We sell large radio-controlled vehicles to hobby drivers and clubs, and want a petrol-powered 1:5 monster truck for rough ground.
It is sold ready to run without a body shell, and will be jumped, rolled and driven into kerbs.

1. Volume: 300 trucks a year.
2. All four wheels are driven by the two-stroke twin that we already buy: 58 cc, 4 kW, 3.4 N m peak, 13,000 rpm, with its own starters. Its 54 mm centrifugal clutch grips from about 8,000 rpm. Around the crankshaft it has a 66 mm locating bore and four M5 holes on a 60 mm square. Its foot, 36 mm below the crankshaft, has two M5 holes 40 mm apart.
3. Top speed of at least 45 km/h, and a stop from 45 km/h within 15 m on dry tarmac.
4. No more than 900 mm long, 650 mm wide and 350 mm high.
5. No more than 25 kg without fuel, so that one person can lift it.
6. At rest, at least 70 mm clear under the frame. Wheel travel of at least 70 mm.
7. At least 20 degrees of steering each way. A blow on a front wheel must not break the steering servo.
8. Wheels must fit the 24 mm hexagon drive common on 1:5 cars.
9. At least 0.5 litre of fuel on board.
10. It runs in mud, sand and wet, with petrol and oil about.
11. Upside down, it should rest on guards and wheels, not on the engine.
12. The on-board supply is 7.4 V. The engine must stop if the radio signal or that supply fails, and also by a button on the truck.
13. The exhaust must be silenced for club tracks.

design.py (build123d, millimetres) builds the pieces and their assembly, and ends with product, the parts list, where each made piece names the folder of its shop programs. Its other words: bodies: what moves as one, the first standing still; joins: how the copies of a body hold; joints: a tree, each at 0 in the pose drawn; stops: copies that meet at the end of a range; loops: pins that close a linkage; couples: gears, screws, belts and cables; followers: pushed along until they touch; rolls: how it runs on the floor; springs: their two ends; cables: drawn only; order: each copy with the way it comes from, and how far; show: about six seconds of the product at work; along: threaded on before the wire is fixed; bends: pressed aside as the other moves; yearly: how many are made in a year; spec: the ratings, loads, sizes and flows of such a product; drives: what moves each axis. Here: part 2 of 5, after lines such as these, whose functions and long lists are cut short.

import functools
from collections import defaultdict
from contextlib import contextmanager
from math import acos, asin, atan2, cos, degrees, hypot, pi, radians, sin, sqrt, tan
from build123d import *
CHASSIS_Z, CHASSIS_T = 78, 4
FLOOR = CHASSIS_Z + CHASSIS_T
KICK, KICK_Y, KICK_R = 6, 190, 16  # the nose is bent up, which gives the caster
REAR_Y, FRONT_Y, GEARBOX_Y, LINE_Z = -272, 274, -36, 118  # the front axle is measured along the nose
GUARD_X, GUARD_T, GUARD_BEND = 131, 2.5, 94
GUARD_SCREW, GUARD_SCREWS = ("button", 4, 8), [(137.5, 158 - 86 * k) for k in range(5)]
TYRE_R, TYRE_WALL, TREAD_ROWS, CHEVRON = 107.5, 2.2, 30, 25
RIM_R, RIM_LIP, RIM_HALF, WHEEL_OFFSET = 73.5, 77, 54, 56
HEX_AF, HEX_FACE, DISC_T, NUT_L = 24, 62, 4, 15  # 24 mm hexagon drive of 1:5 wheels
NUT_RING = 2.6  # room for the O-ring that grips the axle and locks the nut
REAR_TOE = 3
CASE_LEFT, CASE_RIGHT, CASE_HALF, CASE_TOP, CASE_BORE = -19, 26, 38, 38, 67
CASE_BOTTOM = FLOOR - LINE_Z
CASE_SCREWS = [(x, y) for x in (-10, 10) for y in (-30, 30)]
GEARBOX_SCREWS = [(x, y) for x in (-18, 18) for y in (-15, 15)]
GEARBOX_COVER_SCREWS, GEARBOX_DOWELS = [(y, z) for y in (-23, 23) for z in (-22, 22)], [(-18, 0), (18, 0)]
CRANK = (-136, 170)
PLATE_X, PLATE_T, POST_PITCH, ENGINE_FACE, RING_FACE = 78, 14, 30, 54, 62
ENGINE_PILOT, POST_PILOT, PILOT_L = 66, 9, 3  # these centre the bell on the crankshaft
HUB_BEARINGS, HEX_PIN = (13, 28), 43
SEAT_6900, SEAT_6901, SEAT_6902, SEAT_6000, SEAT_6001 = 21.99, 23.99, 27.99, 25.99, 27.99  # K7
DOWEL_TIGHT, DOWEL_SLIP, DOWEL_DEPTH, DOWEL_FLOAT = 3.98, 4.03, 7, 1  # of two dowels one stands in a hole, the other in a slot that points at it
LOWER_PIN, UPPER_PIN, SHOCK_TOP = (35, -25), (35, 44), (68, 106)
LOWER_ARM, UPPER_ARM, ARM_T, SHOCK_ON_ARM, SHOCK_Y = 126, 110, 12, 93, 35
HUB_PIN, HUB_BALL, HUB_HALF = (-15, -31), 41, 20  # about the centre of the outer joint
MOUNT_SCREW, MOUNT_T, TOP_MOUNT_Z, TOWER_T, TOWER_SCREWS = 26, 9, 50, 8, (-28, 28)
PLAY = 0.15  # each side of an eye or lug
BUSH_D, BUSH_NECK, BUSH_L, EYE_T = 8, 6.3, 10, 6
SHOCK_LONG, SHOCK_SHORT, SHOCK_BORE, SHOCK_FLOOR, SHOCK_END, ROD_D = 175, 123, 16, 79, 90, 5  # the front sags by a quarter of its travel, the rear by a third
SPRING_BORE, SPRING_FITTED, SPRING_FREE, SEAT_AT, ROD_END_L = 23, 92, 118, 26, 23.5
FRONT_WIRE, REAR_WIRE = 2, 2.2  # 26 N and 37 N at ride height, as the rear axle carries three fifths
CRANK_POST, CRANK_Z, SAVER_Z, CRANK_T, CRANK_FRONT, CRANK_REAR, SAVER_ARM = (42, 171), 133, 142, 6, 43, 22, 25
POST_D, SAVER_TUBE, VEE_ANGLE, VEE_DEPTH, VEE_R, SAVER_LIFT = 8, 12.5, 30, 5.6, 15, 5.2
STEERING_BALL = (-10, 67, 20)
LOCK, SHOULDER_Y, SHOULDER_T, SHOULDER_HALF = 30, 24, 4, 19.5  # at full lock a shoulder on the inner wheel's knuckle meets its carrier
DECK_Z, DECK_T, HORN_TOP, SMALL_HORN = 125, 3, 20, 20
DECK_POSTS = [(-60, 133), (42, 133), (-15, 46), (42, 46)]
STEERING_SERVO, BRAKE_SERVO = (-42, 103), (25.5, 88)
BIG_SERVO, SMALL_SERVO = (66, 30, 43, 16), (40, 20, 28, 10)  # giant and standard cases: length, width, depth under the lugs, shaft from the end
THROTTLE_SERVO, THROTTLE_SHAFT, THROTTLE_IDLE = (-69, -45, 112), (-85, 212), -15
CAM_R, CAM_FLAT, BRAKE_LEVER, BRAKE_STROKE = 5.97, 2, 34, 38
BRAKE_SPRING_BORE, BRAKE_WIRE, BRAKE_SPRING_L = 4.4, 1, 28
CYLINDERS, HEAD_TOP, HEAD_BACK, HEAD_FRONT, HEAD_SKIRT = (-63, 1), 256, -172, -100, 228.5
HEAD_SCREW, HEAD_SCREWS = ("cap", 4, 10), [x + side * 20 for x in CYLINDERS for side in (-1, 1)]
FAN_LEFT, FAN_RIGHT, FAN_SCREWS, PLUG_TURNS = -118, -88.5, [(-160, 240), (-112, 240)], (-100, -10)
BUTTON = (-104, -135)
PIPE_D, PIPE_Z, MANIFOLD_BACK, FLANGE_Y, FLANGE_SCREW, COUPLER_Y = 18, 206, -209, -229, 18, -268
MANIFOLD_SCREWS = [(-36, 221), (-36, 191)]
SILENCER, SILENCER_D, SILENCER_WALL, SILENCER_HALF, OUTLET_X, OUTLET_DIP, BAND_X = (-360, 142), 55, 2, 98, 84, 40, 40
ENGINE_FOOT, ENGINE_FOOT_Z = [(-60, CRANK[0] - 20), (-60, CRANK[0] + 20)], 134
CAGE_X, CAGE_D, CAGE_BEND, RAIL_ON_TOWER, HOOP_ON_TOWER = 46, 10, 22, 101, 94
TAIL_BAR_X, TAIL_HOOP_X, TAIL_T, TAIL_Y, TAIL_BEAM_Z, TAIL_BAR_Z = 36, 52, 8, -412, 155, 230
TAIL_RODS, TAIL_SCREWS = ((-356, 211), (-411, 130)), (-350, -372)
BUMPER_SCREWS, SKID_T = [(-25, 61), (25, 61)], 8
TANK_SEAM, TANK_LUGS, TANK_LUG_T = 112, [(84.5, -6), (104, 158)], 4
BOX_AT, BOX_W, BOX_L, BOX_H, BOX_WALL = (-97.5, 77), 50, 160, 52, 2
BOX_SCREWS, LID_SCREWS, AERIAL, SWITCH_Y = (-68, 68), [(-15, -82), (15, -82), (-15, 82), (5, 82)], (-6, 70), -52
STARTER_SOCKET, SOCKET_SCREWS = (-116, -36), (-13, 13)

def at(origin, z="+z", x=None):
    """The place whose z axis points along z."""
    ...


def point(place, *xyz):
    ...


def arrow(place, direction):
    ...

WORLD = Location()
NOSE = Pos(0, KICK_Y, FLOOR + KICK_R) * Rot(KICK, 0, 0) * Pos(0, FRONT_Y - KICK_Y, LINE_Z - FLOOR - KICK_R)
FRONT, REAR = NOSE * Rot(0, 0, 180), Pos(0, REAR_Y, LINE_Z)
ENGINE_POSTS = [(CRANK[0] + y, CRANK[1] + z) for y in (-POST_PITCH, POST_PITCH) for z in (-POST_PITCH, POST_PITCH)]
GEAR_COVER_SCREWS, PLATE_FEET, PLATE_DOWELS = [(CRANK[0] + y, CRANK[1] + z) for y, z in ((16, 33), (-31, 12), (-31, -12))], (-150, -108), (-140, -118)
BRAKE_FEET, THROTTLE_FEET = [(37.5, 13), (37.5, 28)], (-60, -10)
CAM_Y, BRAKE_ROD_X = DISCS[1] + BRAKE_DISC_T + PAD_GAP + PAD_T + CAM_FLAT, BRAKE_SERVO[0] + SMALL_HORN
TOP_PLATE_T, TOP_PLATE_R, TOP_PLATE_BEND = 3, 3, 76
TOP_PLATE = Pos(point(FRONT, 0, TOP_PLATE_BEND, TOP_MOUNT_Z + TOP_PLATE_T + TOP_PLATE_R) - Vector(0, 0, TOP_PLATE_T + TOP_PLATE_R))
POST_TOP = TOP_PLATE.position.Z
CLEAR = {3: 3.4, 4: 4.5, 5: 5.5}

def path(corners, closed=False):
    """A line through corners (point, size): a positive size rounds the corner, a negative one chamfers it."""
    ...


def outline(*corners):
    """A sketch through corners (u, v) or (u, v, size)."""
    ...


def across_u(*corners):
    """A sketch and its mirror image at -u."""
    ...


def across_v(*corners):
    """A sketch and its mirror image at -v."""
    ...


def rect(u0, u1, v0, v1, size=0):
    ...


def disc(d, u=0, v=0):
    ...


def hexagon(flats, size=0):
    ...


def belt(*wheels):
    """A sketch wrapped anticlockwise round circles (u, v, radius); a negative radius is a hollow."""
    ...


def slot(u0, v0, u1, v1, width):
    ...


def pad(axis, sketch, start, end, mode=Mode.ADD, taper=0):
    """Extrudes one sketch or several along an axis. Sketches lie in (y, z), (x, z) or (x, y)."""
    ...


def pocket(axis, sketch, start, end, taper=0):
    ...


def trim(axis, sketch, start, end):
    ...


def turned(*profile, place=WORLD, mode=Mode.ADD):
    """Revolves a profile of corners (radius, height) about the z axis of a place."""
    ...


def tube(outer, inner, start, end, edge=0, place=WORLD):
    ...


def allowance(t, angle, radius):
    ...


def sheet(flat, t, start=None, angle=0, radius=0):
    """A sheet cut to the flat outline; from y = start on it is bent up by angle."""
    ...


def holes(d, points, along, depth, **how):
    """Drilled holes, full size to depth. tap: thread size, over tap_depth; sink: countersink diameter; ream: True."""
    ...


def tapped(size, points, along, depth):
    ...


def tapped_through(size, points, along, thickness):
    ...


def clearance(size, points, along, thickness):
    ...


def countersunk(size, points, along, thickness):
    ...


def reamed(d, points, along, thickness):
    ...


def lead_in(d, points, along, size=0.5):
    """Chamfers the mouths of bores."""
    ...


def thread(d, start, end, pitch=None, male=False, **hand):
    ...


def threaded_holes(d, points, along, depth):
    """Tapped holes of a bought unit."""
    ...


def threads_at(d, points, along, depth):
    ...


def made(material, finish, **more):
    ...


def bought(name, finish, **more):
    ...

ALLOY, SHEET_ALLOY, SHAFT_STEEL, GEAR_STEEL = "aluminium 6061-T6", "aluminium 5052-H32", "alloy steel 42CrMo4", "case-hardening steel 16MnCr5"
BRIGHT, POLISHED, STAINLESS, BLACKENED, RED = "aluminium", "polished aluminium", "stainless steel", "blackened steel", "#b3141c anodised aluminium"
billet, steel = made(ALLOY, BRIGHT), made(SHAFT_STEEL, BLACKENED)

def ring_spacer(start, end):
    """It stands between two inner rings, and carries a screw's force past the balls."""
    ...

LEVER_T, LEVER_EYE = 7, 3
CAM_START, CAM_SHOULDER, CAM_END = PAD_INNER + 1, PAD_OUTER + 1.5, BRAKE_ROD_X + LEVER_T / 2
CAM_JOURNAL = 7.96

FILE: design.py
@steel
def make_brake_cam():
    """Its flat lies on -x."""
    with BuildPart() as p:
        turned((0, CAM_START), (CAM_R, CAM_START, -0.3), (CAM_R, CAM_SHOULDER), (CAM_JOURNAL / 2, CAM_SHOULDER), (CAM_JOURNAL / 2, CAM_END, -0.4), (0, CAM_END))
        pocket("z", rect(-7, -CAM_FLAT, -7, 7), CAM_START, CAM_SHOULDER)
        reamed(2.48, [(4, 0, BRAKE_ROD_X)], "-x", 8)
    return p.part


@billet
def make_brake_lever():
    eye = LEVER_EYE / 2
    with BuildPart() as p:
        pad("z", across_u((7, -7, 6.9), (7, 4, 8), (eye, BRAKE_LEVER - 8, 20), (eye, BRAKE_LEVER + 4.5, 1)), -LEVER_T / 2, LEVER_T / 2)
        reamed(8, [(0, 0, LEVER_T / 2)], "-z", LEVER_T)
        holes(2.6, [(7, 0, 0)], "-x", 15)
        holes(3.8, [(eye, BRAKE_LEVER, 0)], "-x", LEVER_EYE + 0.5)  # the rod slides and swings here
    return p.part


BRAKE_ROD, BRAKE_ROD_THREAD, COLLAR_L = 92, 12, 5


@made("stainless steel 304", "steel", threads=[thread(3, (0, 0, BRAKE_ROD), (0, 0, BRAKE_ROD - BRAKE_ROD_THREAD), male=True)])
def make_brake_rod():
    with BuildPart() as p:
        tube(3, 0, 0, BRAKE_ROD, -0.3)
    return p.part


@bought("set collar 3 x 8 x 5, tapped M3", "steel", material="free-cutting steel 11SMnPb30", threads=[thread(3, (0, 4, COLLAR_L / 2), (0, 1.5, COLLAR_L / 2))])
def make_rod_collar():
    with BuildPart() as p:
        tube(8, 3.04, 0, COLLAR_L, -0.4)
        threaded_holes(3, [(0, 4, COLLAR_L / 2)], "-y", 4)
    return p.part


@made("stainless steel 304", STAINLESS)
def make_brake_spring():
    with BuildPart() as p:
        tube(BRAKE_SPRING_BORE + 2 * BRAKE_WIRE, BRAKE_SPRING_BORE, 0, BRAKE_SPRING_L)
    return p.part


# ---------------------------------------------------------------- suspension
PIN_RUN = 6.03  # reamed for a 6 mm hinge pin
FORK_T, LUG_OUTSIDE = 10, 48


def pin_mouths(spots, half, place=WORLD):
    """Lead-ins at both ends of hinge bores at (x, z)."""
    for side in (-1, 1):
        lead_in(PIN_RUN, [point(place, x, side * half, z) for x, z in spots], arrow(place, (0, -side, 0)))


@billet
def make_pin_mount():
    x, z = LOWER_PIN
    with BuildPart() as p:
        pad("y", across_u((x + 7, CASE_BOTTOM, 1), (x + 7, z + 7, 6), (19, z + 7, 4), (12, z, 6)), -MOUNT_T / 2, MOUNT_T / 2)
        reamed(PIN_RUN, [(side * x, MOUNT_T / 2, z) for side in (-1, 1)], "-y", MOUNT_T)
        pin_mouths([(-x, z), (x, z)], MOUNT_T / 2)
        tapped(4, [(side * MOUNT_SCREW, 0, CASE_BOTTOM) for side in (-1, 1)], "+z", 9.2)
    return p.part


@billet
def make_top_mount():
    (x, z), half, t = UPPER_PIN, 36 - PLAY, TOP_MOUNT_Z - CASE_TOP
    with BuildPart() as p:
        pad("z", rect(-x - 7, x + 7, -half, half, 2), CASE_TOP, TOP_MOUNT_Z)
        pocket("z", [rect(-19, 19, side * 14.5 - 7.5, side * 14.5 + 7.5, 6.5) for side in (-1, 1)], TOP_MOUNT_Z - 8, TOP_MOUNT_Z)
        countersunk(4, [(*spot, TOP_MOUNT_Z) for spot in CASE_SCREWS], "-z", t)
        countersunk(4, [(spot, 0, CASE_TOP) for spot in TOWER_SCREWS], "+z", t)
        reamed(PIN_RUN, [(side * x, half, z) for side in (-1, 1)], "-y", 2 * half)
        pin_mouths([(-x, z), (x, z)], half)
    return p.part


def tower(top, window, screws):
    x, z = SHOCK_TOP
    with BuildPart() as p:
        pad("y", across_u((39, TOP_MOUNT_Z), (41, 74, 10), (56, 92, 10), (x + 9, z - 8, 6), (x + 9, z + 8, 6), *top), -TOWER_T / 2, TOWER_T / 2)
        pocket("y", across_u(*window), -TOWER_T / 2, TOWER_T / 2)
        holes(5.2, [(side * x, TOWER_T / 2, z) for side in (-1, 1)], "-y", TOWER_T + 0.5)
        clearance(4, [(side * u, TOWER_T / 2, v) for u, v in screws for side in (-1, 1)], "-y", TOWER_T)
        holes(3, [(side * u, TOWER_T / 2, v) for u, v in ((54, 107), (58, 101), (45, 86)) for side in (-1, 1)], "-y", TOWER_T + 0.5)
        tapped(4, [(spot, 0, TOP_MOUNT_Z) for spot in TOWER_SCREWS], "+z", 9.2)
    return p.part


@billet
def make_rear_tower():
    return tower([(30, 119, 10)], [(13, 69, 4), (32, 109, 4)], [(CAGE_X, HOOP_ON_TOWER), (TAIL_BAR_X, TAIL_BAR_Z - LINE_Z)])


@billet
def make_front_tower():
    return tower([(60, 116, 8), (34, 105, 10)], [(0, 62, 4), (37, 96, 4)], [(CAGE_X, RAIL_ON_TOWER)])


LOWER_SET_SCREW, UPPER_SET_SCREW, SHOCK_SCREW_Y, END_T, SLEEVE_D = 28, 42, 47, 10, 7


@billet
def make_lower_arm():
    half, inner, fork, gap = ARM_T / 2, CASE_HALF - PLAY, HUB_HALF + PLAY, END_T / 2 + PLAY
    with BuildPart() as p:
        pad("z", across_v((-6, inner, 2), (18, inner, 20), (52, SHOCK_SCREW_Y, 30), (104, SHOCK_SCREW_Y, 10), (LOWER_ARM - 11, fork + FORK_T, 6), (LOWER_ARM + 6, fork + FORK_T, 2),
                          (LOWER_ARM + 6, fork), (LOWER_ARM - 13, fork, 3.5)), -half, half)
        for side in (-1, 1):
            window = [(10, 14, 4), (70, 21, 4), (80, SHOCK_Y - gap, 4), (SHOCK_ON_ARM + 9, SHOCK_Y - gap, 3.5), (SHOCK_ON_ARM + 9, SHOCK_Y + gap, 3.5), (52, SHOCK_Y + gap, 20), (10, 30, 4)]
            pocket("z", outline(*[(x, side * y, r) for x, y, r in window]), -half, half)
        pocket("z", across_v((10, 7.5, 4), (66, 14, 4)), -half, half)
        pocket("z", across_v((74, 14, 4), (LOWER_ARM - 19, 14, 4)), -half + 3, half)
        reamed(PIN_RUN, [(0, inner, 0)], "-y", 2 * inner)
        reamed(PIN_RUN, [(LOWER_ARM, fork + FORK_T, 0)], "-y", 2 * (fork + FORK_T))
        pin_mouths([(0, 0)], inner)
        pin_mouths([(LOWER_ARM, 0)], fork + FORK_T)
        for side in (-1, 1):
            holes(5.3, [(SHOCK_ON_ARM, side * SHOCK_SCREW_Y, 0)], (0, -side, 0), 35)
        tapped(3, [(0, LOWER_SET_SCREW, half), (LOWER_ARM, fork + 5, half)], "-z", 5)
    return p.part


@billet
def make_upper_arm():
    half = ARM_T / 2
    with BuildPart() as p:
        pad("z", across_v((10, 36, 3.5), (-6, 36, 1), (-6, LUG_OUTSIDE, 2), (14, LUG_OUTSIDE, 10), (56, 58, 25), (84, 58, 14), (UPPER_ARM, 11, 4)), -half, half)
        for side in (-1, 1):
            pocket("z", outline(*[(x, side * y, r) for x, y, r in ((17, 42, 5), (56, 52.5, 20), (81, 52.5, 10), (100.5, 16, 4), (40, 18, 10), (17, 28, 5))]), -half, half)
        pocket("z", across_v((17, 21, 3.5), (48, 0, 3.5)), -half, half)
        pocket("z", across_v((53, 0, 3.5), (66, 11.5, 4), (90, 10, 4)), -half, half)
        pocket("z", rect(14, 94, -70, 70), -half, -2)  # thinner between lugs and boss
        for side in (-1, 1):
            reamed(PIN_RUN, [(0, side * LUG_OUTSIDE, 0)], (0, -side, 0), 12)
        pin_mouths([(0, 0)], LUG_OUTSIDE)
        tapped(6, [(UPPER_ARM, 0, 0)], "-x", 12.5)
        tapped(3, [(0, UPPER_SET_SCREW, half)], "-z", 5)
    return p.part


BARREL_D, KNUCKLE_HALF, KNUCKLE_GAP, CARRIER_BACK = 34, 25, 17.5, -14


def hub_seats():
    near, far = HUB_BEARINGS
    pocket("x", disc(21), near, far + 6)
    pocket("x", disc(SEAT_6901), near, near + 6)
    pocket("x", disc(SEAT_6901), far, far + 6)
    lead_in(SEAT_6901, [(near, 0, 0)], "+x")
    lead_in(SEAT_6901, [(far + 6, 0, 0)], "-x")


@billet
def make_knuckle():
    near, end, (bx, by, _) = HUB_BEARINGS[0], HUB_BEARINGS[1] + 6, STEERING_BALL
    r, root, lock = BARREL_D / 2, 18, radians(LOCK)
    tip = (CARRIER_BACK + SHOULDER_Y * sin(lock)) / cos(lock)
    stop_face = (tip, SHOULDER_Y), (-8, SHOULDER_Y - (tip + 8) / tan(lock))  # it comes to lie flat on the carrier's back
    with BuildPart() as p:
        pad("x", across_v((-r, 7, 4), (-8, 16, 7), (-8, KNUCKLE_HALF, 1), (8, KNUCKLE_HALF, 1), (8, 16, 7), (r + 2, 4, 7), (by + 7, 4)), bx - 10, end)
        trim("z", outline((-8, -8, 7.9), (near, -8), (near, -r), (end, -r), (end, r, 3), (24, 30, 10), (bx + 7, by + 6.5, 6), (bx - 9, by + 6.5, 6), (bx - 3, by - 12, 10), (near, SHOULDER_Y, 5.5), (0, SHOULDER_Y), (0, 8), (-8, 8, 7.9)), -30, 30)
        pad("z", outline((-8, 0), (root, 0), (root, SHOULDER_Y), *stop_face), -SHOULDER_HALF, SHOULDER_HALF)
        pocket("x", rect(-SHOULDER_Y, SHOULDER_Y - SHOULDER_T, -KNUCKLE_GAP, KNUCKLE_GAP, 7), -12, near)
        for side in (-1, 1):
            pocket("y", rect(root, end, side * r, side * 30), -r, r)
        hub_seats()
        tapped_through(5, [(0, 0, KNUCKLE_HALF)], "-z", KNUCKLE_HALF - KNUCKLE_GAP)
        tapped_through(5, [(0, 0, -KNUCKLE_HALF)], "+z", KNUCKLE_HALF - KNUCKLE_GAP)
        tapped_through(5, [(bx, by, 4)], "-z", 8)
    return p.part


@billet
def make_hub_carrier():
    (px, pz), inner = HUB_PIN, KNUCKLE_HALF + PLAY
    outer = inner + EYE_T
    with BuildPart() as p:
        pad("y", outline((9, outer), (-7, outer, 6), (-22, 25, 5), (-22, pz - 7, 6.5), (-7, pz - 7, 5), (-7, -outer), (9, -outer), (9, -inner), (CARRIER_BACK, -inner, 5.5), (CARRIER_BACK, inner, 5.5), (9, inner)), -HUB_HALF, HUB_HALF)
        trim("z", across_v((-23, HUB_HALF), (-8, HUB_HALF, 5), (9, 6, 6)), -40, 40)
        pocket("x", rect(-15.3, 15.3, -19, 19, 7), -23, -10)
        reamed(PIN_RUN, [(px, HUB_HALF, pz)], "-y", 2 * HUB_HALF)
        reamed(BUSH_D, [(0, 0, outer)], "-z", 2 * outer)
        pin_mouths([HUB_PIN], HUB_HALF)
        for side in (-1, 1):
            lead_in(BUSH_D, [(0, 0, side * outer)], (0, 0, -side), 0.3)
    return p.part


def upright(side):
    """A rear upright. Its axle lies along x; the lug and its pin are turned by the toe-in."""
    near, end, r, top = HUB_BEARINGS[0], HUB_BEARINGS[1] + 6, BARREL_D / 2, HUB_BALL - 6
    toe = Rot(0, 0, -side * REAR_TOE)
    with BuildPart() as p:
        pad("x", across_u((HUB_HALF + 3, HUB_PIN[1] - 7), (HUB_HALF + 3, -22, 5), (r + 0.5, -8, 10), (r + 0.5, 11, 14), (7, 22, 7), (7, top, 1)), -25, 20)
        trim("y", outline((-7, top), (8, top, 3), (20, 20), (20, -20), (-6, HUB_PIN[1] - 7, 5), (-25, HUB_PIN[1] - 7), (-25, -23), (4, -23, 6), (4, 25), (-7, 25, 3)), -30, 30)
        trim("z", toe * rect(HUB_PIN[0] - 7, 40, -HUB_HALF, HUB_HALF, 1), -40, 40)
        pad("x", disc(BARREL_D), 20, end)
        pocket("x", disc(31), 0, near)
        hub_seats()
        reamed(PIN_RUN, [point(toe, HUB_PIN[0], HUB_HALF, HUB_PIN[1])], arrow(toe, "-y"), 2 * HUB_HALF)
        pin_mouths([HUB_PIN], HUB_HALF, toe)
        tapped_through(5, [(0, 0, top)], "-z", 10)
    return p.part


@billet
def make_right_upright():
    return upright(1)


@billet
def make_left_upright():
    return upright(-1)


@made("stainless steel 303", "steel")
def make_pivot_bush():
    with BuildPart() as p:
        turned((2.55, 0), (BUSH_D / 2 - 0.025, 0, -0.3), (BUSH_D / 2 - 0.025, BUSH_NECK), (5.5, BUSH_NECK), (5.5, BUSH_L, -0.4), (2.55, BUSH_L))
    return p.part


def ball_end(eye_d, eye_t, ball_d, shank_d, length, size, depth):
    with BuildPart() as p:
        pad("z", disc(eye_d), -eye_t / 2, eye_t / 2)
        turned((0, eye_d / 2 - 2), (eye_t / 2 - 0.3, eye_d / 2 - 2), (shank_d / 2, length - depth - 2), (shank_d / 2, length, -0.5), (size / 2, length), (size / 2, length - depth), (0, length - depth), place=at((0, 0, 0), "+x"))
        Sphere(ball_d / 2 + 0.04, mode=Mode.SUBTRACT)
    return p.part


def pivot_ball(d, neck, height, bore):
    with BuildPart() as p:
        Sphere(d / 2)
        pad("z", disc(neck), -height / 2, height / 2)
        trim("z", disc(2 * d), -height / 2, height / 2)
        pocket("z", disc(bore), -height, height)
    return p.part


BIG_END, SMALL_END = 26, 14


@bought("aluminium ball end M6 with steel ball", BRIGHT, grams=7, threads=[thread(6, (BIG_END, 0, 0), (BIG_END - 13, 0, 0))])
def make_ball_end():
    return ball_end(18, 5.4, 12.7, 11, BIG_END, 6, 13)


@bought("aluminium ball end M6 with steel ball", "steel", grams=6)
def make_pivot_ball():
    return pivot_ball(12.7, 7.4, 12, 5.05)


@bought("aluminium ball end M6 left-hand with steel ball", BRIGHT, grams=7, threads=[thread(6, (BIG_END, 0, 0), (BIG_END - 13, 0, 0), left=True)])
def make_left_hand_ball_end():
    return make_ball_end()


@bought("aluminium ball end M6 left-hand with steel ball", "steel", grams=6)
def make_left_hand_pivot_ball():
    return make_pivot_ball()


@bought("ball link M3 with steel ball", "steel", grams=1.5, threads=[thread(3, (SMALL_END, 0, 0), (SMALL_END - 8, 0, 0))])
def make_small_ball_end():
    return ball_end(9, 3.5, 6.4, 6, SMALL_END, 3, 8)


@bought("ball link M3 with steel ball", "steel", grams=1)
def make_small_pivot_ball():
    return pivot_ball(6.4, 4.4, 8, 3.05)


# ---------------------------------------------------------------- shocks; z runs down from the top eye, or up from the bottom one
CAP_FLOOR, BODY_TOP, BODY_END, SEAL_TOP = 13, 14.2, SHOCK_END - 2.5, SHOCK_FLOOR + 3
GLAND_R, GLAND_FLOOR, GLAND_LEAD, SEAL_LEAD_ANGLE = 4.2, SEAL_TOP + 0.5, 1.1, 20  # two O-rings 5 x 2 go in over a lead-in to ISO 3601-2
REBOUND_T, PISTON_T, PISTON_WASHER_T = 3, 3, 0.8
ROD_SHOULDER = SHOCK_LONG - SHOCK_FLOOR + REBOUND_T
PISTON_AT, ROD_TOP = ROD_SHOULDER + PISTON_WASHER_T, ROD_SHOULDER + 9
STANDOFF_L = SHOCK_Y - TOWER_T / 2 - BUSH_NECK / 2
fine = lambda d, start, end, male: thread(d, (0, 0, start), (0, 0, end), 1, male)


@made(ALLOY, BRIGHT, threads=[fine(20, 31, 15.5, False)])
def make_shock_cap():
    with BuildPart() as p:
        turned((0, -7), (7.5, -7, 6.5), (7.5, 9), (10, 9), (14.8, 15), (14.8, 27), (12.5, 27), (12.5, 31, -0.4), (10, 31), (10, 15.5), (10.2, 15.5), (10.2, CAP_FLOOR), (0, CAP_FLOOR))
        pocket("z", [rect(-9, 9, EYE_T / 2, 9), rect(-9, 9, -9, -EYE_T / 2)], -8, 9)
        trim("z", hexagon(26), -8, 32)
        reamed(BUSH_D, [(0, EYE_T / 2, 0)], "-y", EYE_T)
        holes(8, [(0, 0, CAP_FLOOR)], "-z", 1)  # takes the piston's nut when the buffer is squeezed
    return p.part


@made("aluminium 7075-T6", BRIGHT, threads=[fine(20, BODY_TOP, 58, True), fine(14, BODY_END, SEAL_TOP, True)])
def make_shock_body():
    with BuildPart() as p:
        turned((SHOCK_BORE / 2, BODY_TOP, -0.3), (10, BODY_TOP, -0.5), (10, 58), (9.3, 58), (9.3, SEAL_TOP - 1, -0.3), (7, SEAL_TOP - 1), (7, BODY_END, -0.6),
               (GLAND_R + GLAND_LEAD * tan(radians(SEAL_LEAD_ANGLE)), BODY_END, 0.2), (GLAND_R, BODY_END - GLAND_LEAD, 0.5), (GLAND_R, GLAND_FLOOR), (2.515, GLAND_FLOOR), (2.515, SHOCK_FLOOR), (SHOCK_BORE / 2, SHOCK_FLOOR))
    return p.part


@made(ALLOY, BRIGHT, threads=[fine(14, SEAL_TOP, BODY_END - 1.5, False)])
def make_seal_cap():
    with BuildPart() as p:
        turned((7, SEAL_TOP), (9.3, SEAL_TOP, -0.3), (9.3, SHOCK_END, -0.8), (2.65, SHOCK_END), (2.65, BODY_END), (7.2, BODY_END), (7.2, BODY_END - 1.5), (7, BODY_END - 1.5))
    return p.part


@made(ALLOY, BRIGHT, threads=[fine(20, -5, 2, False)])
def make_spring_collar():
    with BuildPart() as p:
        turned((10, -5), (14, -5, -0.5), (14, 0), (11.3, 0), (11.3, 2, -0.3), (10, 2))
    return p.part


@made("stainless steel 303", STAINLESS, threads=[thread(5, (0, 0, 14), (0, 0, 29), male=True), thread(3, (0, 0, ROD_TOP), (0, 0, PISTON_AT + 1.5), male=True)])
def make_shock_rod():
    with BuildPart() as p:
        turned((0, 14), (ROD_D / 2, 14, -0.5), (ROD_D / 2, ROD_SHOULDER), (1.5, ROD_SHOULDER), (1.5, ROD_TOP, -0.3), (0, ROD_TOP))
    return p.part


@made("acetal (POM)", "white plastic")
def make_shock_piston():  # clamped between two steel washers; it runs in silicone oil of 500 cSt, under 3 ml of air that gives way to the rod
    with BuildPart() as p:
        tube(SHOCK_BORE - 0.1, 3.1, 0, PISTON_T, -0.2)
        holes(1.6, [point(Rot(0, 0, 90 * k), 6, 0, PISTON_T) for k in range(4)], "-z", PISTON_T + 0.5)
    return p.part


@made(ALLOY, BRIGHT, threads=[thread(5, (0, 0, ROD_END_L), (0, 0, SEAT_AT + 2))])
def make_spring_seat():
    with BuildPart() as p:
        turned((ROD_D / 2, ROD_END_L), (8, ROD_END_L), (13.9, SEAT_AT - 1.2), (13.9, SEAT_AT), (11.3, SEAT_AT), (11.3, SEAT_AT + 2, -0.3), (ROD_D / 2, SEAT_AT + 2))
    return p.part


@made(ALLOY, BRIGHT, threads=[thread(5, (0, 0, ROD_END_L), (0, 0, ROD_END_L - 11))])
def make_shock_end():
    with BuildPart() as p:
        turned((0, -6.5), (6.8, -6.5, 6), (6.8, 3, 4), (4.8, 9), (4.8, ROD_END_L, -0.3), (0, ROD_END_L))
        pocket("z", [rect(-8, 8, END_T / 2, 8), rect(-8, 8, -8, -END_T / 2)], -7, 10)
        tapped(5, [(0, 0, ROD_END_L)], "-z", 11)
        reamed(SLEEVE_D, [(0, END_T / 2, 0)], "-y", END_T)
    return p.part


@made("stainless steel 303", "steel")
def make_shock_sleeve():  # the bolt clamps it in the arm, and the shock end turns on it
    with BuildPart() as p:
        tube(SLEEVE_D - 0.05, 5.1, -END_T / 2 - PLAY, END_T / 2 + PLAY)
    return p.part


BUFFER_T = SHOCK_SHORT - SHOCK_END - SEAT_AT - 2


@bought("rubber bump stop 5 x 12 x 5", "black rubber", material="rubber", grams=0.6)
def make_buffer():
    with BuildPart() as p:
        tube(12, ROD_D - 0.25, 0, BUFFER_T)
    return p.part


@bought("rubber washer 5 x 9 x 3, NBR", "black rubber", material="rubber NBR", grams=0.2)
def make_rebound_stop():
    with BuildPart() as p:
        tube(9, ROD_D - 0.25, 0, REBOUND_T)
    return p.part


def shock_spring(wire):
    with BuildPart() as p:
        tube(SPRING_BORE + 2 * wire, SPRING_BORE, 0, SPRING_FITTED)
    return p.part


@made("stainless steel 304", STAINLESS)
def make_front_spring():
    return shock_spring(FRONT_WIRE)


@made("stainless steel 304", STAINLESS)
def make_rear_spring():
    return shock_spring(REAR_WIRE)


@billet
def make_shock_standoff():
    with BuildPart() as p:
        tube(14, 5.2, 0, STANDOFF_L, -0.5)
    return p.part


# ---------------------------------------------------------------- wheels
@steel
def make_bearing_spacer():
    return ring_spacer(HUB_BEARINGS[0] + 6, HUB_BEARINGS[1])


@billet
def make_wheel_hex():
    start = HUB_BEARINGS[1] + 6
    with BuildPart() as p:
        turned((6.01, start), (7.75, start), (7.75, start + 1.5), (13.5, start + 1.5, -1), (13.5, HEX_FACE, -1), (6.01, HEX_FACE))
        pocket("z", (disc(30) - hexagon(HEX_AF - 0.1)).face(), HEX_FACE - 12, HEX_FACE)
        holes(4.1, [(0, 13.5, HEX_PIN)], "-y", 28)
    return p.part


@made(ALLOY, "#e8481c anodised aluminium", threads=[thread(12, (0, 0, NUT_RING), (0, 0, NUT_L))])
def make_wheel_nut():
    with BuildPart() as p:
        turned((7.6, 0), (15.5, 0, -0.4), (15.5, 3), (13.5, 3), (13.5, NUT_L, -1.8), (6, NUT_L), (6, NUT_RING), (7.6, NUT_RING))
        pocket("z", (disc(30) - hexagon(24)).face(), 3, NUT_L)
    return p.part


HUB_FACE = HEX_FACE - WHEEL_OFFSET


@made("PA6", "white plastic")
def make_wheel():
    face, lip = HUB_FACE + DISC_T, RIM_HALF - 2
    with BuildPart() as p:
        turned((6.15, HUB_FACE), (20, HUB_FACE), (24, HUB_FACE + 1), (RIM_R - 3.3, HUB_FACE + 1, 1.5), (RIM_R - 2.2, -RIM_HALF, 1), (RIM_LIP, -RIM_HALF), (RIM_LIP, -lip - 0.3), (RIM_R, -lip + 0.3),
               (RIM_R, lip - 0.3), (RIM_LIP, lip + 0.3), (RIM_LIP, RIM_HALF), (RIM_R - 2.4, RIM_HALF, 1), (RIM_R - 3.3, face, 1.5), (6.15, face))
        pad("z", disc(34), HUB_FACE, HUB_FACE - 10, taper=1)
        pocket("z", hexagon(HEX_AF + 0.45), HUB_FACE - 10, HUB_FACE, taper=0.6)
        for k in range(10):  # ribs behind the dish, spokes in front of it
            pad("z", Rot(0, 0, 36 * k) * rect(15.5, RIM_R - 2.5, -1.1, 1.1), HUB_FACE + 1.2, HUB_FACE - 8, taper=1)
        for k in range(5):
            pad("z", Rot(0, 0, 72 * k) * across_v((21, 5, 3), (RIM_R - 8, 17, 4)), face - 0.2, face + 0.8, taper=5)
            pad("z", Rot(0, 0, 72 * k) * ((disc(2 * RIM_R - 3) - disc(2 * RIM_R - 8)) & rect(0, RIM_R, -12, 12)).face(), face - 0.2, 40, taper=1)  # the spoke runs on up the barrel
    return p.part


SHOULDER, SHOULDER_R, BEAD, TREAD_DEPTH = Vector(88, 44.3), 13, RIM_HALF - 2.3, 3.5
TREAD_HALF = 46.5  # beyond it the lugs run straight over the shoulder


def tyre_section(grow, *bead):
    """The carcass, grown outward: a crown between two round shoulders, and the corners of the bead."""
    upper = [tuple(SHOULDER + Vector(cos(radians(a)), sin(radians(a))) * (SHOULDER_R + grow))[:2] for a in (7.7, 60, 125)]
    lower = [(r, -z) for r, z in reversed(upper)]
    arcs = lower, (lower[-1], (TYRE_R - TREAD_DEPTH + grow, 0), upper[0]), upper
    return Plane.XZ * Face(Wire([*(Edge.make_three_point_arc(*arc) for arc in arcs), *path([(Vector(c), 0) for c in both_sides([upper[-1], *bead])]).edges()]))


def both_sides(corners):
    return [*corners, *[(c[0], -c[1], *c[2:]) for c in reversed(corners)]]


@made("rubber NR", "black rubber")
def make_tyre():
    root, lean, lugs = TYRE_R - 20, tan(radians(CHEVRON)), []
    flanks = across_v((root, 7), (TYRE_R - 7, 7), (TYRE_R + 2, 3.7)).outer_wire()
    shoulder = [(104.3, TREAD_HALF), (101.7, 53), (97.8, 57), (93, 58.4)]
    rows = [[(107, 3), (106, 26)], [(105.3, 33), *shoulder]], [[(107.2, 5), (107, 13)], [(106.5, 20), (105.1, 37)], [(104.6, 43), *shoulder[1:]]]  # tops of the lugs in two kinds of row
    for row, tops in enumerate(rows):
        for top in tops:
            start, end = top[0][1], top[-1][1]
            side_view = Solid.extrude(Pos(0, -20) * (Plane.XZ * outline((root, start - 2), *top, (root, end + 2 if end < BEAD else BEAD - 4))), (0, 40, 0))
            bar = Solid.make_loft([Pos(0, ((start + end) / 2 - min(z, TREAD_HALF)) * lean, z) * flanks for z in (0, TREAD_HALF, 70)], ruled=True)
            lug = (side_view & bar).solid().rotate(Axis.Z, -degrees((start + end) / 2 * lean / TYRE_R))
            lugs += [half.rotate(Axis.Z, 360 * k / TREAD_ROWS) for half in (lug, lug.mirror(Plane.XY)) for k in range(row, TREAD_ROWS, 2)]
    with BuildPart() as p:
        revolve(tyre_section(0, (RIM_LIP + 0.3, BEAD + 0.6), (RIM_R, BEAD)), Axis.Z)
        add(lugs)
        revolve(tyre_section(-TYRE_WALL, (RIM_LIP + 0.5, BEAD - 2.2), (RIM_R, BEAD - 3.5)), Axis.Z, mode=Mode.SUBTRACT)
    return p.part


@made("foam", "dark grey plastic")
def make_tyre_foam():
    with BuildPart() as p:
        turned(*both_sides([(RIM_R - 2, 46, 3), (96.5, 46, 9), (TYRE_R - 3.5 - TYRE_WALL - 0.2, 20, 60)]))
    return p.part


# ---------------------------------------------------------------- chassis, guards and decks
NOSE_STRETCH = allowance(CHASSIS_T, KICK, KICK_R)


def axle_screws():
    """The screws under an axle, about its centre: (size, x, y)."""
    mounts = [(4, side * MOUNT_SCREW, end * (CASE_HALF + MOUNT_T / 2)) for side in (-1, 1) for end in (-1, 1)]
    return [(5, x, y) for x, y in CASE_SCREWS] + mounts


def floor_screws():
    """The countersunk screws in the flat part of the chassis: (size, x, y)."""
    return [*[(size, x, y + REAR_Y) for size, x, y in axle_screws()], *[(5, y, x + GEARBOX_Y) for x, y in GEARBOX_SCREWS],
            *[(5, PLATE_X + PLATE_T / 2, y) for y in PLATE_FEET], *[(5, *spot) for spot in ENGINE_FOOT], *[(4, *spot) for spot in BRAKE_FEET + DECK_POSTS],
            *[(5, side * CRANK_POST[0], CRANK_POST[1]) for side in (-1, 1)], *[(4, THROTTLE_SERVO[0] + 4, y) for y in THROTTLE_FEET], *[(4, *spot) for spot in TANK_LUGS],
            *[(5, side * BAND_X, SILENCER[0]) for side in (-1, 1)], *[(4, side * TAIL_HOOP_X, y) for side in (-1, 1) for y in TAIL_SCREWS]]


def floor_dowels():
    """Two under the gearbox and two under the gear plate fix the centres of the second gear pair."""
    return [(y, x + GEARBOX_Y) for x, y in GEARBOX_DOWELS] + [(PLATE_X + PLATE_T / 2, y) for y in PLATE_DOWELS]


@billet
def make_chassis():
    nose, under = FRONT_Y + NOSE_STRETCH, Pos(0, 0, -CHASSIS_Z) * NOSE
    flat = across_u((58, -382, 6), (58, -334, 6), (42, -322, 6), (42, -226, 10), (104, -200, 10), (145, -196, 5), (145, 164, 5), (126, 167, 8), (84, KICK_Y - 3), (84, KICK_Y + 5),
                    (42, nose - 48, 10), (42, nose + 72, 8))  # the front corners leave room for a hanging wheel at full lock
    with BuildPart() as p:
        sheet(flat, CHASSIS_T, KICK_Y, KICK, KICK_R)
        for size in (4, 5):
            countersunk(size, [(x, y, 0) for d, x, y in floor_screws() if d == size], "+z", CHASSIS_T)
            countersunk(size, [point(under, x, y, CASE_BOTTOM - CHASSIS_T) for d, x, y in axle_screws() if d == size], arrow(NOSE, "+z"), CHASSIS_T)
        tapped_through(4, [(side * x, y, CHASSIS_T) for x, y in GUARD_SCREWS for side in (-1, 1)] + [(BOX_AT[0], BOX_AT[1] + y, CHASSIS_T) for y in BOX_SCREWS], "-z", CHASSIS_T)
        tapped_through(3, [(STARTER_SOCKET[0], STARTER_SOCKET[1] + y, CHASSIS_T) for y in SOCKET_SCREWS], "-z", CHASSIS_T)
        tapped_through(4, [point(under, x, y, CASE_BOTTOM) for x, y in BUMPER_SCREWS], arrow(NOSE, "-z"), CHASSIS_T)
        reamed(DOWEL_TIGHT, [(*spot, 0) for spot in floor_dowels()], "+z", CHASSIS_T)
    return p.part

def side_guard(side):
    """In the flat, x runs along the truck and y from the flange's edge, over the bend at 0, up the wall."""
    along = lambda corners: outline(*[(side * c[0], *c[1:]) for c in corners])
    wall = along([(-193, -14, 4), (164, -14, 4), (164, 16, 1), (114, 49, 1), (156, 83, 2.5), (156, 94, 2.5), (-2, 81), (-217, 88, 2.5), (-217, 82, 2.5), (-163, 52, 1), (-193, 26, 2)])
    windows = [along([(119, 20, 1.5), (-8, 20, 1.5), (38, 31, 6), (47, 57, 4), (64, 59, 4), (95, 37, 8)]), along([(-66, 20, 1.5), (-168, 20, 3), (-150, 50, 3), (-172, 74, 2), (-152, 73, 3), (-115, 31, 8)])]
    slots = [slot(side * a, -8, side * b, -8, 4) for a, b in ((146, 84), (60, 22), (-50, -88), (-112, -174))]
    small = [disc(5, side * (-8 - 20.5 * k), 70 + 1.2 * k) for k in range(7)] + [disc(5, side * 96, 48)] + [disc(4.5, side * y, -8) for y in (7, -35)] + [disc(4, side * (88 - 90 * k), 14) for k in range(3)]
    screws = [disc(CLEAR[4], side * y, GUARD_X - x) for x, y in GUARD_SCREWS]
    with BuildPart() as p:
        sheet((wall - windows - slots - small - screws).face(), GUARD_T, 0, GUARD_BEND, 3)
    return p.part


@made(SHEET_ALLOY, BRIGHT)
def make_right_guard():
    return side_guard(1)


@made(SHEET_ALLOY, BRIGHT)
def make_left_guard():
    return side_guard(-1)


@made(SHEET_ALLOY, BRIGHT)
def make_top_plate():
    (x, y), bend = CRANK_POST, allowance(TOP_PLATE_T, KICK, TOP_PLATE_R)
    post, axle = y - TOP_PLATE.position.Y, bend + TOP_PLATE_BEND
    flat = across_u((x - 12, 8, 4), (x - 12, post - 10, 9), (x + 12, post - 10, 9), (x + 12, 10, 6), (26, 22, 6), (26, axle - 23, 4))
    with BuildPart() as p:
        sheet(flat, TOP_PLATE_T, 0, KICK, TOP_PLATE_R)
        countersunk(4, [(side * x, post, TOP_PLATE_T) for side in (-1, 1)], "-z", TOP_PLATE_T)
        countersunk(4, [point(TOP_PLATE.inverse() * FRONT, u, v, TOP_MOUNT_Z + TOP_PLATE_T) for u, v in CASE_SCREWS if v > 0], arrow(NOSE, "-z"), TOP_PLATE_T)
    return p.part


def servo_holes(size):
    """The four lug holes of a servo whose shaft stands at the origin and whose case runs toward -y."""
    length, width, _, shaft = size
    return [(side * width / 4, shaft - length / 2 + end * (length / 2 + 4.5)) for side in (-1, 1) for end in (-1, 1)]


def servo_window(size):
    length, width, _, shaft = size
    return rect(-width / 2 - 0.4, width / 2 + 0.4, shaft - length - 0.4, shaft + 0.4, 1)


@made(SHEET_ALLOY, BRIGHT)
def make_servo_deck():
    servos = ((STEERING_SERVO, BIG_SERVO), (BRAKE_SERVO, SMALL_SERVO))
    with BuildPart() as p:
        sheet((rect(-66, 48, 39, 139, 6) - [Pos(*spot) * servo_window(size) for spot, size in servos] - [disc(CLEAR[4], *spot) for spot in DECK_POSTS]).face(), DECK_T)
        tapped_through(3, [(x + u, y + v, DECK_T) for (x, y), size in servos for u, v in servo_holes(size)], "-z", DECK_T)
    return p.part


def tapped_rod(d, length, depth=12):
    with BuildPart() as p:
        tube(d, 0, 0, length, -0.4)
        tapped(4, [(0, 0, 0)], "+z", depth)
        tapped(4, [(0, 0, length)], "-z", depth)
    return p.part


@billet
def make_deck_post():
    return tapped_rod(10, DECK_Z - FLOOR)


@billet
def make_throttle_mount():
    x, y, z = THROTTLE_SERVO
    length, width, _, shaft = SMALL_SERVO
    back, front = y - shaft - 0.4, y - shaft + length + 0.4
    with BuildPart() as p:
        pad("x", outline((back - 10, FLOOR), (front + 10, FLOOR), (front + 10, z + 11, 3), (front, z + 11, 1), (front, z - 15, 4), (back, z - 15, 4), (back, z + 11, 1), (back - 10, z + 11, 3)), x, x + 8)
        tapped_through(3, [(x, y - v, z + u) for u, v in servo_holes(SMALL_SERVO)], "+x", 8)
        tapped(4, [(x + 4, foot, FLOOR) for foot in THROTTLE_FEET], "+z", 9.2)
    return p.part


# ---------------------------------------------------------------- steering
# The servo saver is a V-cam. A spring of 375 N holds the arm's wedge in the crank's groove up to 3.3 N m, and drives it back from any angle;
# the collar stops the arm at 37 degrees, before the wedge can leave the groove.
THRUST_T, SAVER_SEAT, SAVER_SPRING_L, SAVER_GAP = 1.6, 4, 18, 0.2  # the flanks carry, and the faces stand clear
VEE_SLOPE = tan(radians(VEE_ANGLE))
VEE_HALF = (VEE_DEPTH + SAVER_GAP) / VEE_SLOPE
POST_SHOULDER, CRANK_TOP, SAVER_SPRING_TOP = CRANK_Z - THRUST_T - 0.1, POST_TOP - 0.1, SAVER_Z + SAVER_SEAT + SAVER_SPRING_L
CRANK_HUB, SAVER_POCKET, SAVER_THREAD = 15.5, 25.2, SAVER_SPRING_TOP - 5


@made("stainless steel 303", "steel")
def make_steering_post():
    journal = POST_D / 2 - 0.02
    with BuildPart() as p:
        turned((0, FLOOR), (7, FLOOR, -0.4), (7, POST_SHOULDER), (journal, POST_SHOULDER), (journal, POST_TOP, -0.4), (0, POST_TOP))
        tapped(5, [(0, 0, FLOOR)], "+z", 10)
        tapped(4, [(0, 0, POST_TOP)], "-z", 10.5)
    return p.part


def vee():
    """The section of the saver's cam, about the crank's upper face."""
    return across_u((0, -VEE_DEPTH), (VEE_HALF, SAVER_GAP))


def bellcrank(saver):
    bore, top = (SAVER_TUBE, SAVER_Z) if saver else (POST_D, CRANK_TOP)
    with BuildPart() as p:
        pad("z", belt((0, 0, CRANK_HUB), (0, CRANK_FRONT, 6.5)) + belt((0, 0, CRANK_HUB), (0, -CRANK_REAR, 6)), CRANK_Z, SAVER_Z)
        if not saver:
            pad("z", disc(26), SAVER_Z, top)
        pocket("z", (rect(-16, 16, 17, 52) - disc(8.6, 0, CRANK_FRONT)).face(), SAVER_Z - 4.8, SAVER_Z)  # room for the ball end's shank
        reamed(bore, [(0, 0, top)], "-z", top - CRANK_Z)
        lead_in(bore, [(0, 0, CRANK_Z)], "+z", 0.3)
        tapped_through(5, [(0, y, SAVER_Z) for y in (CRANK_FRONT, -CRANK_REAR)], "-z", SAVER_Z - CRANK_Z)
        if saver:
            pocket("x", Pos(0, SAVER_Z) * vee(), -CRANK_HUB - 1, CRANK_HUB + 1)
    return p.part


@billet
def make_idler_crank():
    return bellcrank(False)


cam_alloy = made("aluminium 7075-T6", "#9a9c9e anodised aluminium")


@cam_alloy
def make_saver_crank():
    return bellcrank(True)


@cam_alloy
def make_saver_arm():
    ridge = VEE_SLOPE - VEE_DEPTH  # its flat is 2 wide
    with BuildPart() as p:
        pad("z", belt((0, 0, CRANK_HUB), (SAVER_ARM, 0, 4.5)) + belt((0, 0, CRANK_HUB), (-SAVER_ARM, 0, 4.5)), SAVER_GAP, CRANK_T)
        pad("z", (disc(2 * VEE_R) & rect(-CRANK_HUB, CRANK_HUB, -VEE_HALF, VEE_HALF)).face(), ridge, SAVER_GAP)
        pocket("z", disc(SAVER_POCKET), SAVER_SEAT, CRANK_T)
        reamed(SAVER_TUBE, [(0, 0, CRANK_T)], "-z", CRANK_T + VEE_DEPTH)
        tapped_through(3, [(side * SAVER_ARM, 0, CRANK_T) for side in (-1, 1)], "-z", CRANK_T)
        pocket("x", [outline((0, -VEE_DEPTH), (side * VEE_HALF, -VEE_DEPTH), (side * VEE_HALF, SAVER_GAP)) for side in (-1, 1)], -CRANK_HUB, CRANK_HUB)
    return p.part


@made("brass C360", "brass", threads=[fine(12, CRANK_TOP, SAVER_THREAD + 2, True)])
def make_saver_tube():  # it is also the crank's bush on its post
    tight, sliding, step = SAVER_TUBE / 2 + 0.015, SAVER_TUBE / 2 - 0.025, SAVER_Z - VEE_DEPTH + 0.2
    with BuildPart() as p:
        turned((POST_D / 2, CRANK_Z - THRUST_T, -0.3), (8, CRANK_Z - THRUST_T, -0.3), (8, CRANK_Z), (tight, CRANK_Z), (tight, step), (sliding, step + 0.3), (sliding, SAVER_THREAD - 0.5),
               (6, SAVER_THREAD), (6, CRANK_TOP, -0.6), (POST_D / 2, CRANK_TOP))
    return p.part


@bought("die spring ISO 10243, extra light, 25 x 25, 54 N/mm", "#7ac142 paint", material="spring steel", grams=14)
def make_saver_spring():
    with BuildPart() as p:
        tube(24.6, 12.9, 0, SAVER_SPRING_L)
    return p.part


@made(ALLOY, BRIGHT, threads=[fine(12, SAVER_SPRING_TOP, CRANK_TOP - 0.1, False)])
def make_saver_collar():
    rim, top = SAVER_Z + CRANK_T + SAVER_LIFT, CRANK_TOP - 0.1
    with BuildPart() as p:
        turned((SAVER_POCKET / 2, rim, -0.3), (14, rim, -0.3), (14, top, -0.5), (6, top), (6, SAVER_SPRING_TOP), (SAVER_POCKET / 2, SAVER_SPRING_TOP))
        pocket("z", [rect(-15, 15, 12, 15), rect(-15, 15, -15, -12)], top - 3, top)  # for a 24 mm spanner
    return p.part


@billet
def make_cross_link():
    x = CRANK_POST[0]
    with BuildPart() as p:
        pad("z", across_u((x - 12, -4, 8), (x - 6, -6.5, 4), (x + 6.5, -6.5, 6.4), (x + 6.5, 6.5, 6.4), (x - 6, 6.5, 4), (x - 12, 4, 8)), 0, EYE_T)
        reamed(BUSH_D, [(side * x, 0, EYE_T) for side in (-1, 1)], "-z", EYE_T)
    return p.part


TIE_ROD = 96


@made("stainless steel 303", "steel", threads=[thread(6, (0, 0, end * TIE_ROD / 2), (0, 0, end * (TIE_ROD / 2 - 18)), male=True, left=end < 0) for end in (-1, 1)])
def make_tie_rod():
    """A turnbuckle: the inner end is left-handed, so one turn sets the length by 2 mm."""
    half = TIE_ROD / 2
    with BuildPart() as p:
        turned(*both_sides([(0, half), (3, half, -0.6), (3, half - 21), (4, half - 22)]))
        holes(3, [(0, 4, 0)], "-y", 8.5)  # for the adjusting pin
    return p.part


def servo_case(size):
    length, width, depth, shaft = size
    with BuildPart() as p:
        pad("z", rect(-width / 2, width / 2, shaft - length, shaft, 1.5), -depth, 10)
        pad("z", rect(-width / 2, width / 2, shaft - length - 8, shaft + 8, 2), 0, 3)
        pad("z", disc(0.8 * width), 10, 12)
        pocket("z", [disc(3.4, *spot) for spot in servo_holes(size)], 0, 3)
        pocket("z", disc(6.06), 0, 12)
        pocket("z", disc(9), -2.1, 0.1)
    return p.part


def servo_output(arm, hub):
    with BuildPart() as p:
        pad("z", belt((0, 0, hub), (arm, 0, 4.5)) + belt((0, 0, hub), (-arm, 0, 4.5)), HORN_TOP - CRANK_T, HORN_TOP)
        turned((0, -2), (4.4, -2), (4.4, 0), (3, 0), (3, 12.1), (hub - 1, 12.1), (hub - 1, HORN_TOP), (2.7, HORN_TOP), (2.7, HORN_TOP + 1.6, 1), (0, HORN_TOP + 1.6))
        threaded_holes(3, horn_holes(arm), "-z", CRANK_T)
        pocket("z", [disc(2, side * r, 0) for side in (-1, 1) for r in range(arm - 6, 8, -4)], 0, HORN_TOP)
    return p.part


def horn_holes(arm):
    return [(side * arm, 0, HORN_TOP) for side in (-1, 1)]


BIG_SERVO_NAME = "giant-scale metal-gear servo 7.4 V 4 A, 6.9 N m, with double horn"
SMALL_SERVO_NAME = "standard metal-gear servo 7.4 V 2 A, 2.5 N m, with double horn"


@bought(BIG_SERVO_NAME, "black plastic", grams=185)
def make_steering_servo():
    return servo_case(BIG_SERVO)


@bought(BIG_SERVO_NAME, "#e8601c paint", grams=18, threads=threads_at(3, horn_holes(SAVER_ARM), "-z", CRANK_T))
def make_steering_horn():
    return servo_output(SAVER_ARM, 8)


@bought(SMALL_SERVO_NAME, "black plastic", grams=58)
def make_small_servo():
    return servo_case(SMALL_SERVO)


@bought(SMALL_SERVO_NAME, "#e8601c paint", grams=10, threads=threads_at(3, horn_holes(SMALL_HORN), "-z", CRANK_T))
def make_small_horn():
    return servo_output(SMALL_HORN, 6.5)


# ---------------------------------------------------------------- engine; x, y and z are the truck's
ENGINE = "58 cc twin-cylinder two-stroke petrol engine 4 kW, with magneto, carburettors, starters, air filters and 54 mm centrifugal clutch"
ALONG_CRANK = at((0, *CRANK), "+x", "+y")
HEAD_UNDER, CARB_Z, STARTER_MOTOR, WIRE_WAY = HEAD_TOP - 3, THROTTLE_SHAFT[1], (-195, 166), 221
NIPPLE_X, NIPPLE_Y, NIPPLE_Z, PRIMER = 5, -78, CARB_Z - 23, (34, THROTTLE_SHAFT[0], 223)  # each carburettor has a feed and a return
ENGINE_HOLES = [(5, [(ENGINE_FACE, *spot) for spot in ENGINE_POSTS], "-x", 13), (5, [(*spot, ENGINE_FOOT_Z) for spot in ENGINE_FOOT], "+z", 11),
                (4, [(x, CRANK[0], HEAD_UNDER) for x in HEAD_SCREWS], "-z", 10), (5, [(x, HEAD_BACK, z) for x, z in MANIFOLD_SCREWS], "+y", 11),
                (4, [(FAN_LEFT + 3, *spot) for spot in FAN_SCREWS], "+x", 10)]


@bought(ENGINE, "#77797c paint", material="aluminium A380", grams=2450, threads=[t for row in ENGINE_HOLES for t in threads_at(*row)])
def make_engine():
    y, z = CRANK
    with BuildPart() as p:
        turned((0, FAN_LEFT + 3), (50, FAN_LEFT + 3, 3), (50, -90, 4), (34, -90), (34, 38), (0, 38), place=ALONG_CRANK)
        pad("x", rect(y - 27, y + 27, ENGINE_FOOT_Z, z, 3), -70, -50)
        pad("x", rect(y - 37, y + 37, z - 37, z + 37, 7), 38, ENGINE_FACE)
        pad("x", rect(y - 30, y + 30, z, 246, 3), FAN_LEFT + 3, -91)  # magneto
        pad("z", [rect(x - 26, x + 26, y - 24, y + 24, 8) for x in CYLINDERS], z, HEAD_UNDER)
        for fin in range(8):
            pad("z", rect(-86, 33, y - 31, y + 31, 5), 206 + 6 * fin, 208 + 6 * fin)
        pad("y", rect(-80, 22, 184, 227, 3), HEAD_BACK, y)  # exhaust face
        pad("y", [rect(x - 15, x + 15, CARB_Z - 14, CARB_Z + 14, 4) for x in CYLINDERS], y, HEAD_FRONT + 1)
        pocket("x", disc(34, *STARTER_MOTOR), FAN_LEFT, -88)
        pocket("z", rect(BUTTON[0] - 8, BUTTON[0] + 8, y - 17, y + 17, 3), WIRE_WAY, 246)
        pocket("y", rect(BUTTON[0] - 5, BUTTON[0] + 5, WIRE_WAY, WIRE_WAY + 13), y, y + 30)
        pocket("x", disc(ENGINE_PILOT, y, z), 48, ENGINE_FACE)
        pocket("x", disc(15.06, y, z), 20, 48)
        pocket("x", disc(21, y, z), 16.9, 21.1)
        pocket("y", [rect(x - 11, x + 11, PIPE_Z - 6, PIPE_Z + 6, 4) for x in CYLINDERS], HEAD_BACK, y - 10)
        for row in ENGINE_HOLES:
            threaded_holes(*row)
    return p.part


@bought(ENGINE, "steel", material="steel C45", grams=150)
def make_crankshaft():
    """The output end, with the clutch's hub."""
    with BuildPart() as p:
        turned((0, 17), (10, 17), (10, 21), (7.5, 21), (7.5, 48.1), (14, 48.1), (14, 69), (0, 69))
    return p.part


@bought(ENGINE, "#4a3a2a plastic", material="phenolic laminate", grams=35)
def make_clutch_shoes():
    """Lined shoes, flung out against the bell."""
    with BuildPart() as p:
        tube(54, 28, 55, 69)
        pocket("z", [rect(-1.5, 1.5, 17, 28), rect(-1.5, 1.5, -28, -17)], 55, 69)
    return p.part


@bought(ENGINE, "steel", material="aluminium A380", grams=260)
def make_carburettors():
    y, z = THROTTLE_SHAFT
    with BuildPart() as p:
        for x in CYLINDERS:
            pad("y", rect(x - 17, x + 17, z - 15, z + 15, 3), HEAD_FRONT + 1, -68)
            pad("y", disc(26, x, z), -68, -54)
            turned((0, 14), (7, 14), (7, 22), (4, 22), (4, 30), (5, 30), (5, 34), (2, 36), (0, 36), place=Pos(x + 4, y + 2, z))
            pad("z", [disc(3.5, x + side * NIPPLE_X, NIPPLE_Y) for side in (-1, 1)], NIPPLE_Z, z)
        pad("x", rect(y - 12, y + 12, z - 10, z + 10, 3), CYLINDERS[0], PRIMER[0])
        pad("x", rect(y - 13, y + 13, z - 2, z + 24, 3), CYLINDERS[1] + 16, PRIMER[0])
        pocket("x", disc(6.06, y, z), -81, -40)
        pocket("x", disc(9, y, z), -44.1, -39.9)
    return p.part


@bought(ENGINE, "steel", grams=15, threads=[thread(3, (SMALL_HORN, 0, 89), (SMALL_HORN, 0, 83))])
def make_throttle_lever():
    with BuildPart() as p:
        turned((0, 40), (4.4, 40), (4.4, 44), (3, 44), (3, 80.1), (5, 80.1), (5, 83), (0, 83))
        pad("z", belt((0, 0, 5), (SMALL_HORN, 0, 4)), 83, 89)
        threaded_holes(3, [(SMALL_HORN, 0, 89)], "-z", 6)
    return p.part


@bought(ENGINE, "#c81e1e plastic", grams=4)
def make_choke_lever():
    with BuildPart() as p:
        pad("y", outline((-4, 0), (4, 0), (6, 20, 2), (-2, 30, 2), (-6, 16, 2)), -2, 2)
    return p.part


@bought(ENGINE, "clear", grams=4)
def make_primer_bulb():
    with BuildPart() as p:
        turned((0, 0), (8.5, 0), (8.5, 15, 8), (0, 15))
        pad("z", rect(-12.5, 12.5, -12.5, 12.5, 3.5), 0, 3)
        for side in (-1, 1):  # the heads of its two screws
            turned((0, 3), (2.7, 3), (2.7, 5, 1), (0, 5), place=Pos(side * 9, side * 9))
    return p.part


@bought(ENGINE, "black plastic", grams=55)
def make_air_filter():
    with BuildPart() as p:
        turned((0, 0), (26, 0, 2), (26, 4), (30, 4, 1), (30, 9), (28, 9), (28, 24), (30, 24), (30, 32, 2), (12, 32), (12, 35, 1), (0, 35))
    return p.part


@bought(ENGINE, "black plastic", grams=190)
def make_pull_starter():
    y, z = CRANK
    with BuildPart() as p:
        turned((0, -126.5), (50, -126.5, 5), (54, FAN_LEFT - 0.5), (40, FAN_LEFT - 0.5), (40, FAN_LEFT + 3), (0, FAN_LEFT + 3), place=ALONG_CRANK)
        pad("x", outline((y - 52, z + 4), (y + 40, z + 4), (y + 30, z + 50, 14), (y - 44, z + 50, 18)), -140, FAN_LEFT - 0.5)
        pocket("x", [slot(y - 40 + 9 * k, z + 12, y - 34 + 9 * k, z + 40, 4) for k in range(8)], -140, -136)
        pocket("x", disc(34, *STARTER_MOTOR), -124, FAN_LEFT + 3)
        pad("z", disc(9, -134, y - 4), z + 40, 240)
        pad("x", Pos(y - 4, 234) * across_u((6, 0), (10, 10, 3), (27, 11, 3), (25, 23, 5), (0, 28, 30)), -145, -130)  # handle
    return p.part


@bought(ENGINE, "#5d524b paint", grams=240)
def make_starter_motor():
    with BuildPart() as p:
        turned((0, -124), (17, -124, 2), (17, -72, 2), (7, -72), (7, -68), (0, -68), place=at((0, *STARTER_MOTOR), "+x"))
    return p.part


@bought(ENGINE, STAINLESS, grams=25)
def make_spark_plug():
    with BuildPart() as p:
        turned((0, 0), (8, 0), (8, 19), (6.5, 21), (4.5, 21), (4.5, 36), (0, 36))
        pad("z", hexagon(16), 9, 16)
    return p.part


@bought("spark plug cap with lead", "black rubber", material="silicone", grams=14)
def make_plug_cap():
    with BuildPart() as p:
        turned((4.3, 21), (8.5, 21), (8.5, 34), (10, 36), (10, 47, 4), (0, 47), (0, 36), (4.3, 36))
        turned((0, 6), (5.5, 6), (4, 30), (0, 30), place=at((0, 0, 41), (1, 0, -0.25)))
    return p.part


@made(ALLOY, RED)
def make_head_cover():
    y, fins = CRANK[0], [-83 + 7 * k for k in range(16)]
    with BuildPart() as p:
        pad("x", outline((HEAD_BACK, HEAD_SKIRT), (HEAD_BACK, HEAD_TOP, -2), (HEAD_FRONT, HEAD_TOP, -2), (HEAD_FRONT, HEAD_SKIRT), (HEAD_FRONT - 3, HEAD_SKIRT), (HEAD_FRONT - 3, HEAD_UNDER),
                         (HEAD_BACK + 3, HEAD_UNDER), (HEAD_BACK + 3, HEAD_SKIRT)), FAN_RIGHT + 0.3, 28)
        pad("z", [rect(x - 1, x + 1, HEAD_BACK + 7, HEAD_FRONT - 6) for x in fins], HEAD_TOP, HEAD_TOP + 4)
        pocket("z", [disc(26, x, y) for x in CYLINDERS] + [disc(10, x, y) for x in HEAD_SCREWS], HEAD_TOP, HEAD_TOP + 4)
        pocket("z", [disc(21, x, y) for x in CYLINDERS] + [slot(-30.5, y + end * 8, -30.5, y + end * 26, 4.6) for end in (-1, 1)], HEAD_UNDER, HEAD_TOP)
        pocket("y", [slot(x, 235, x, 248, 6.5) for x in range(-28, 21, 12)], HEAD_BACK, HEAD_BACK + 3)
        clearance(4, [(x, y, HEAD_TOP) for x in HEAD_SCREWS], "-z", 3)
    return p.part
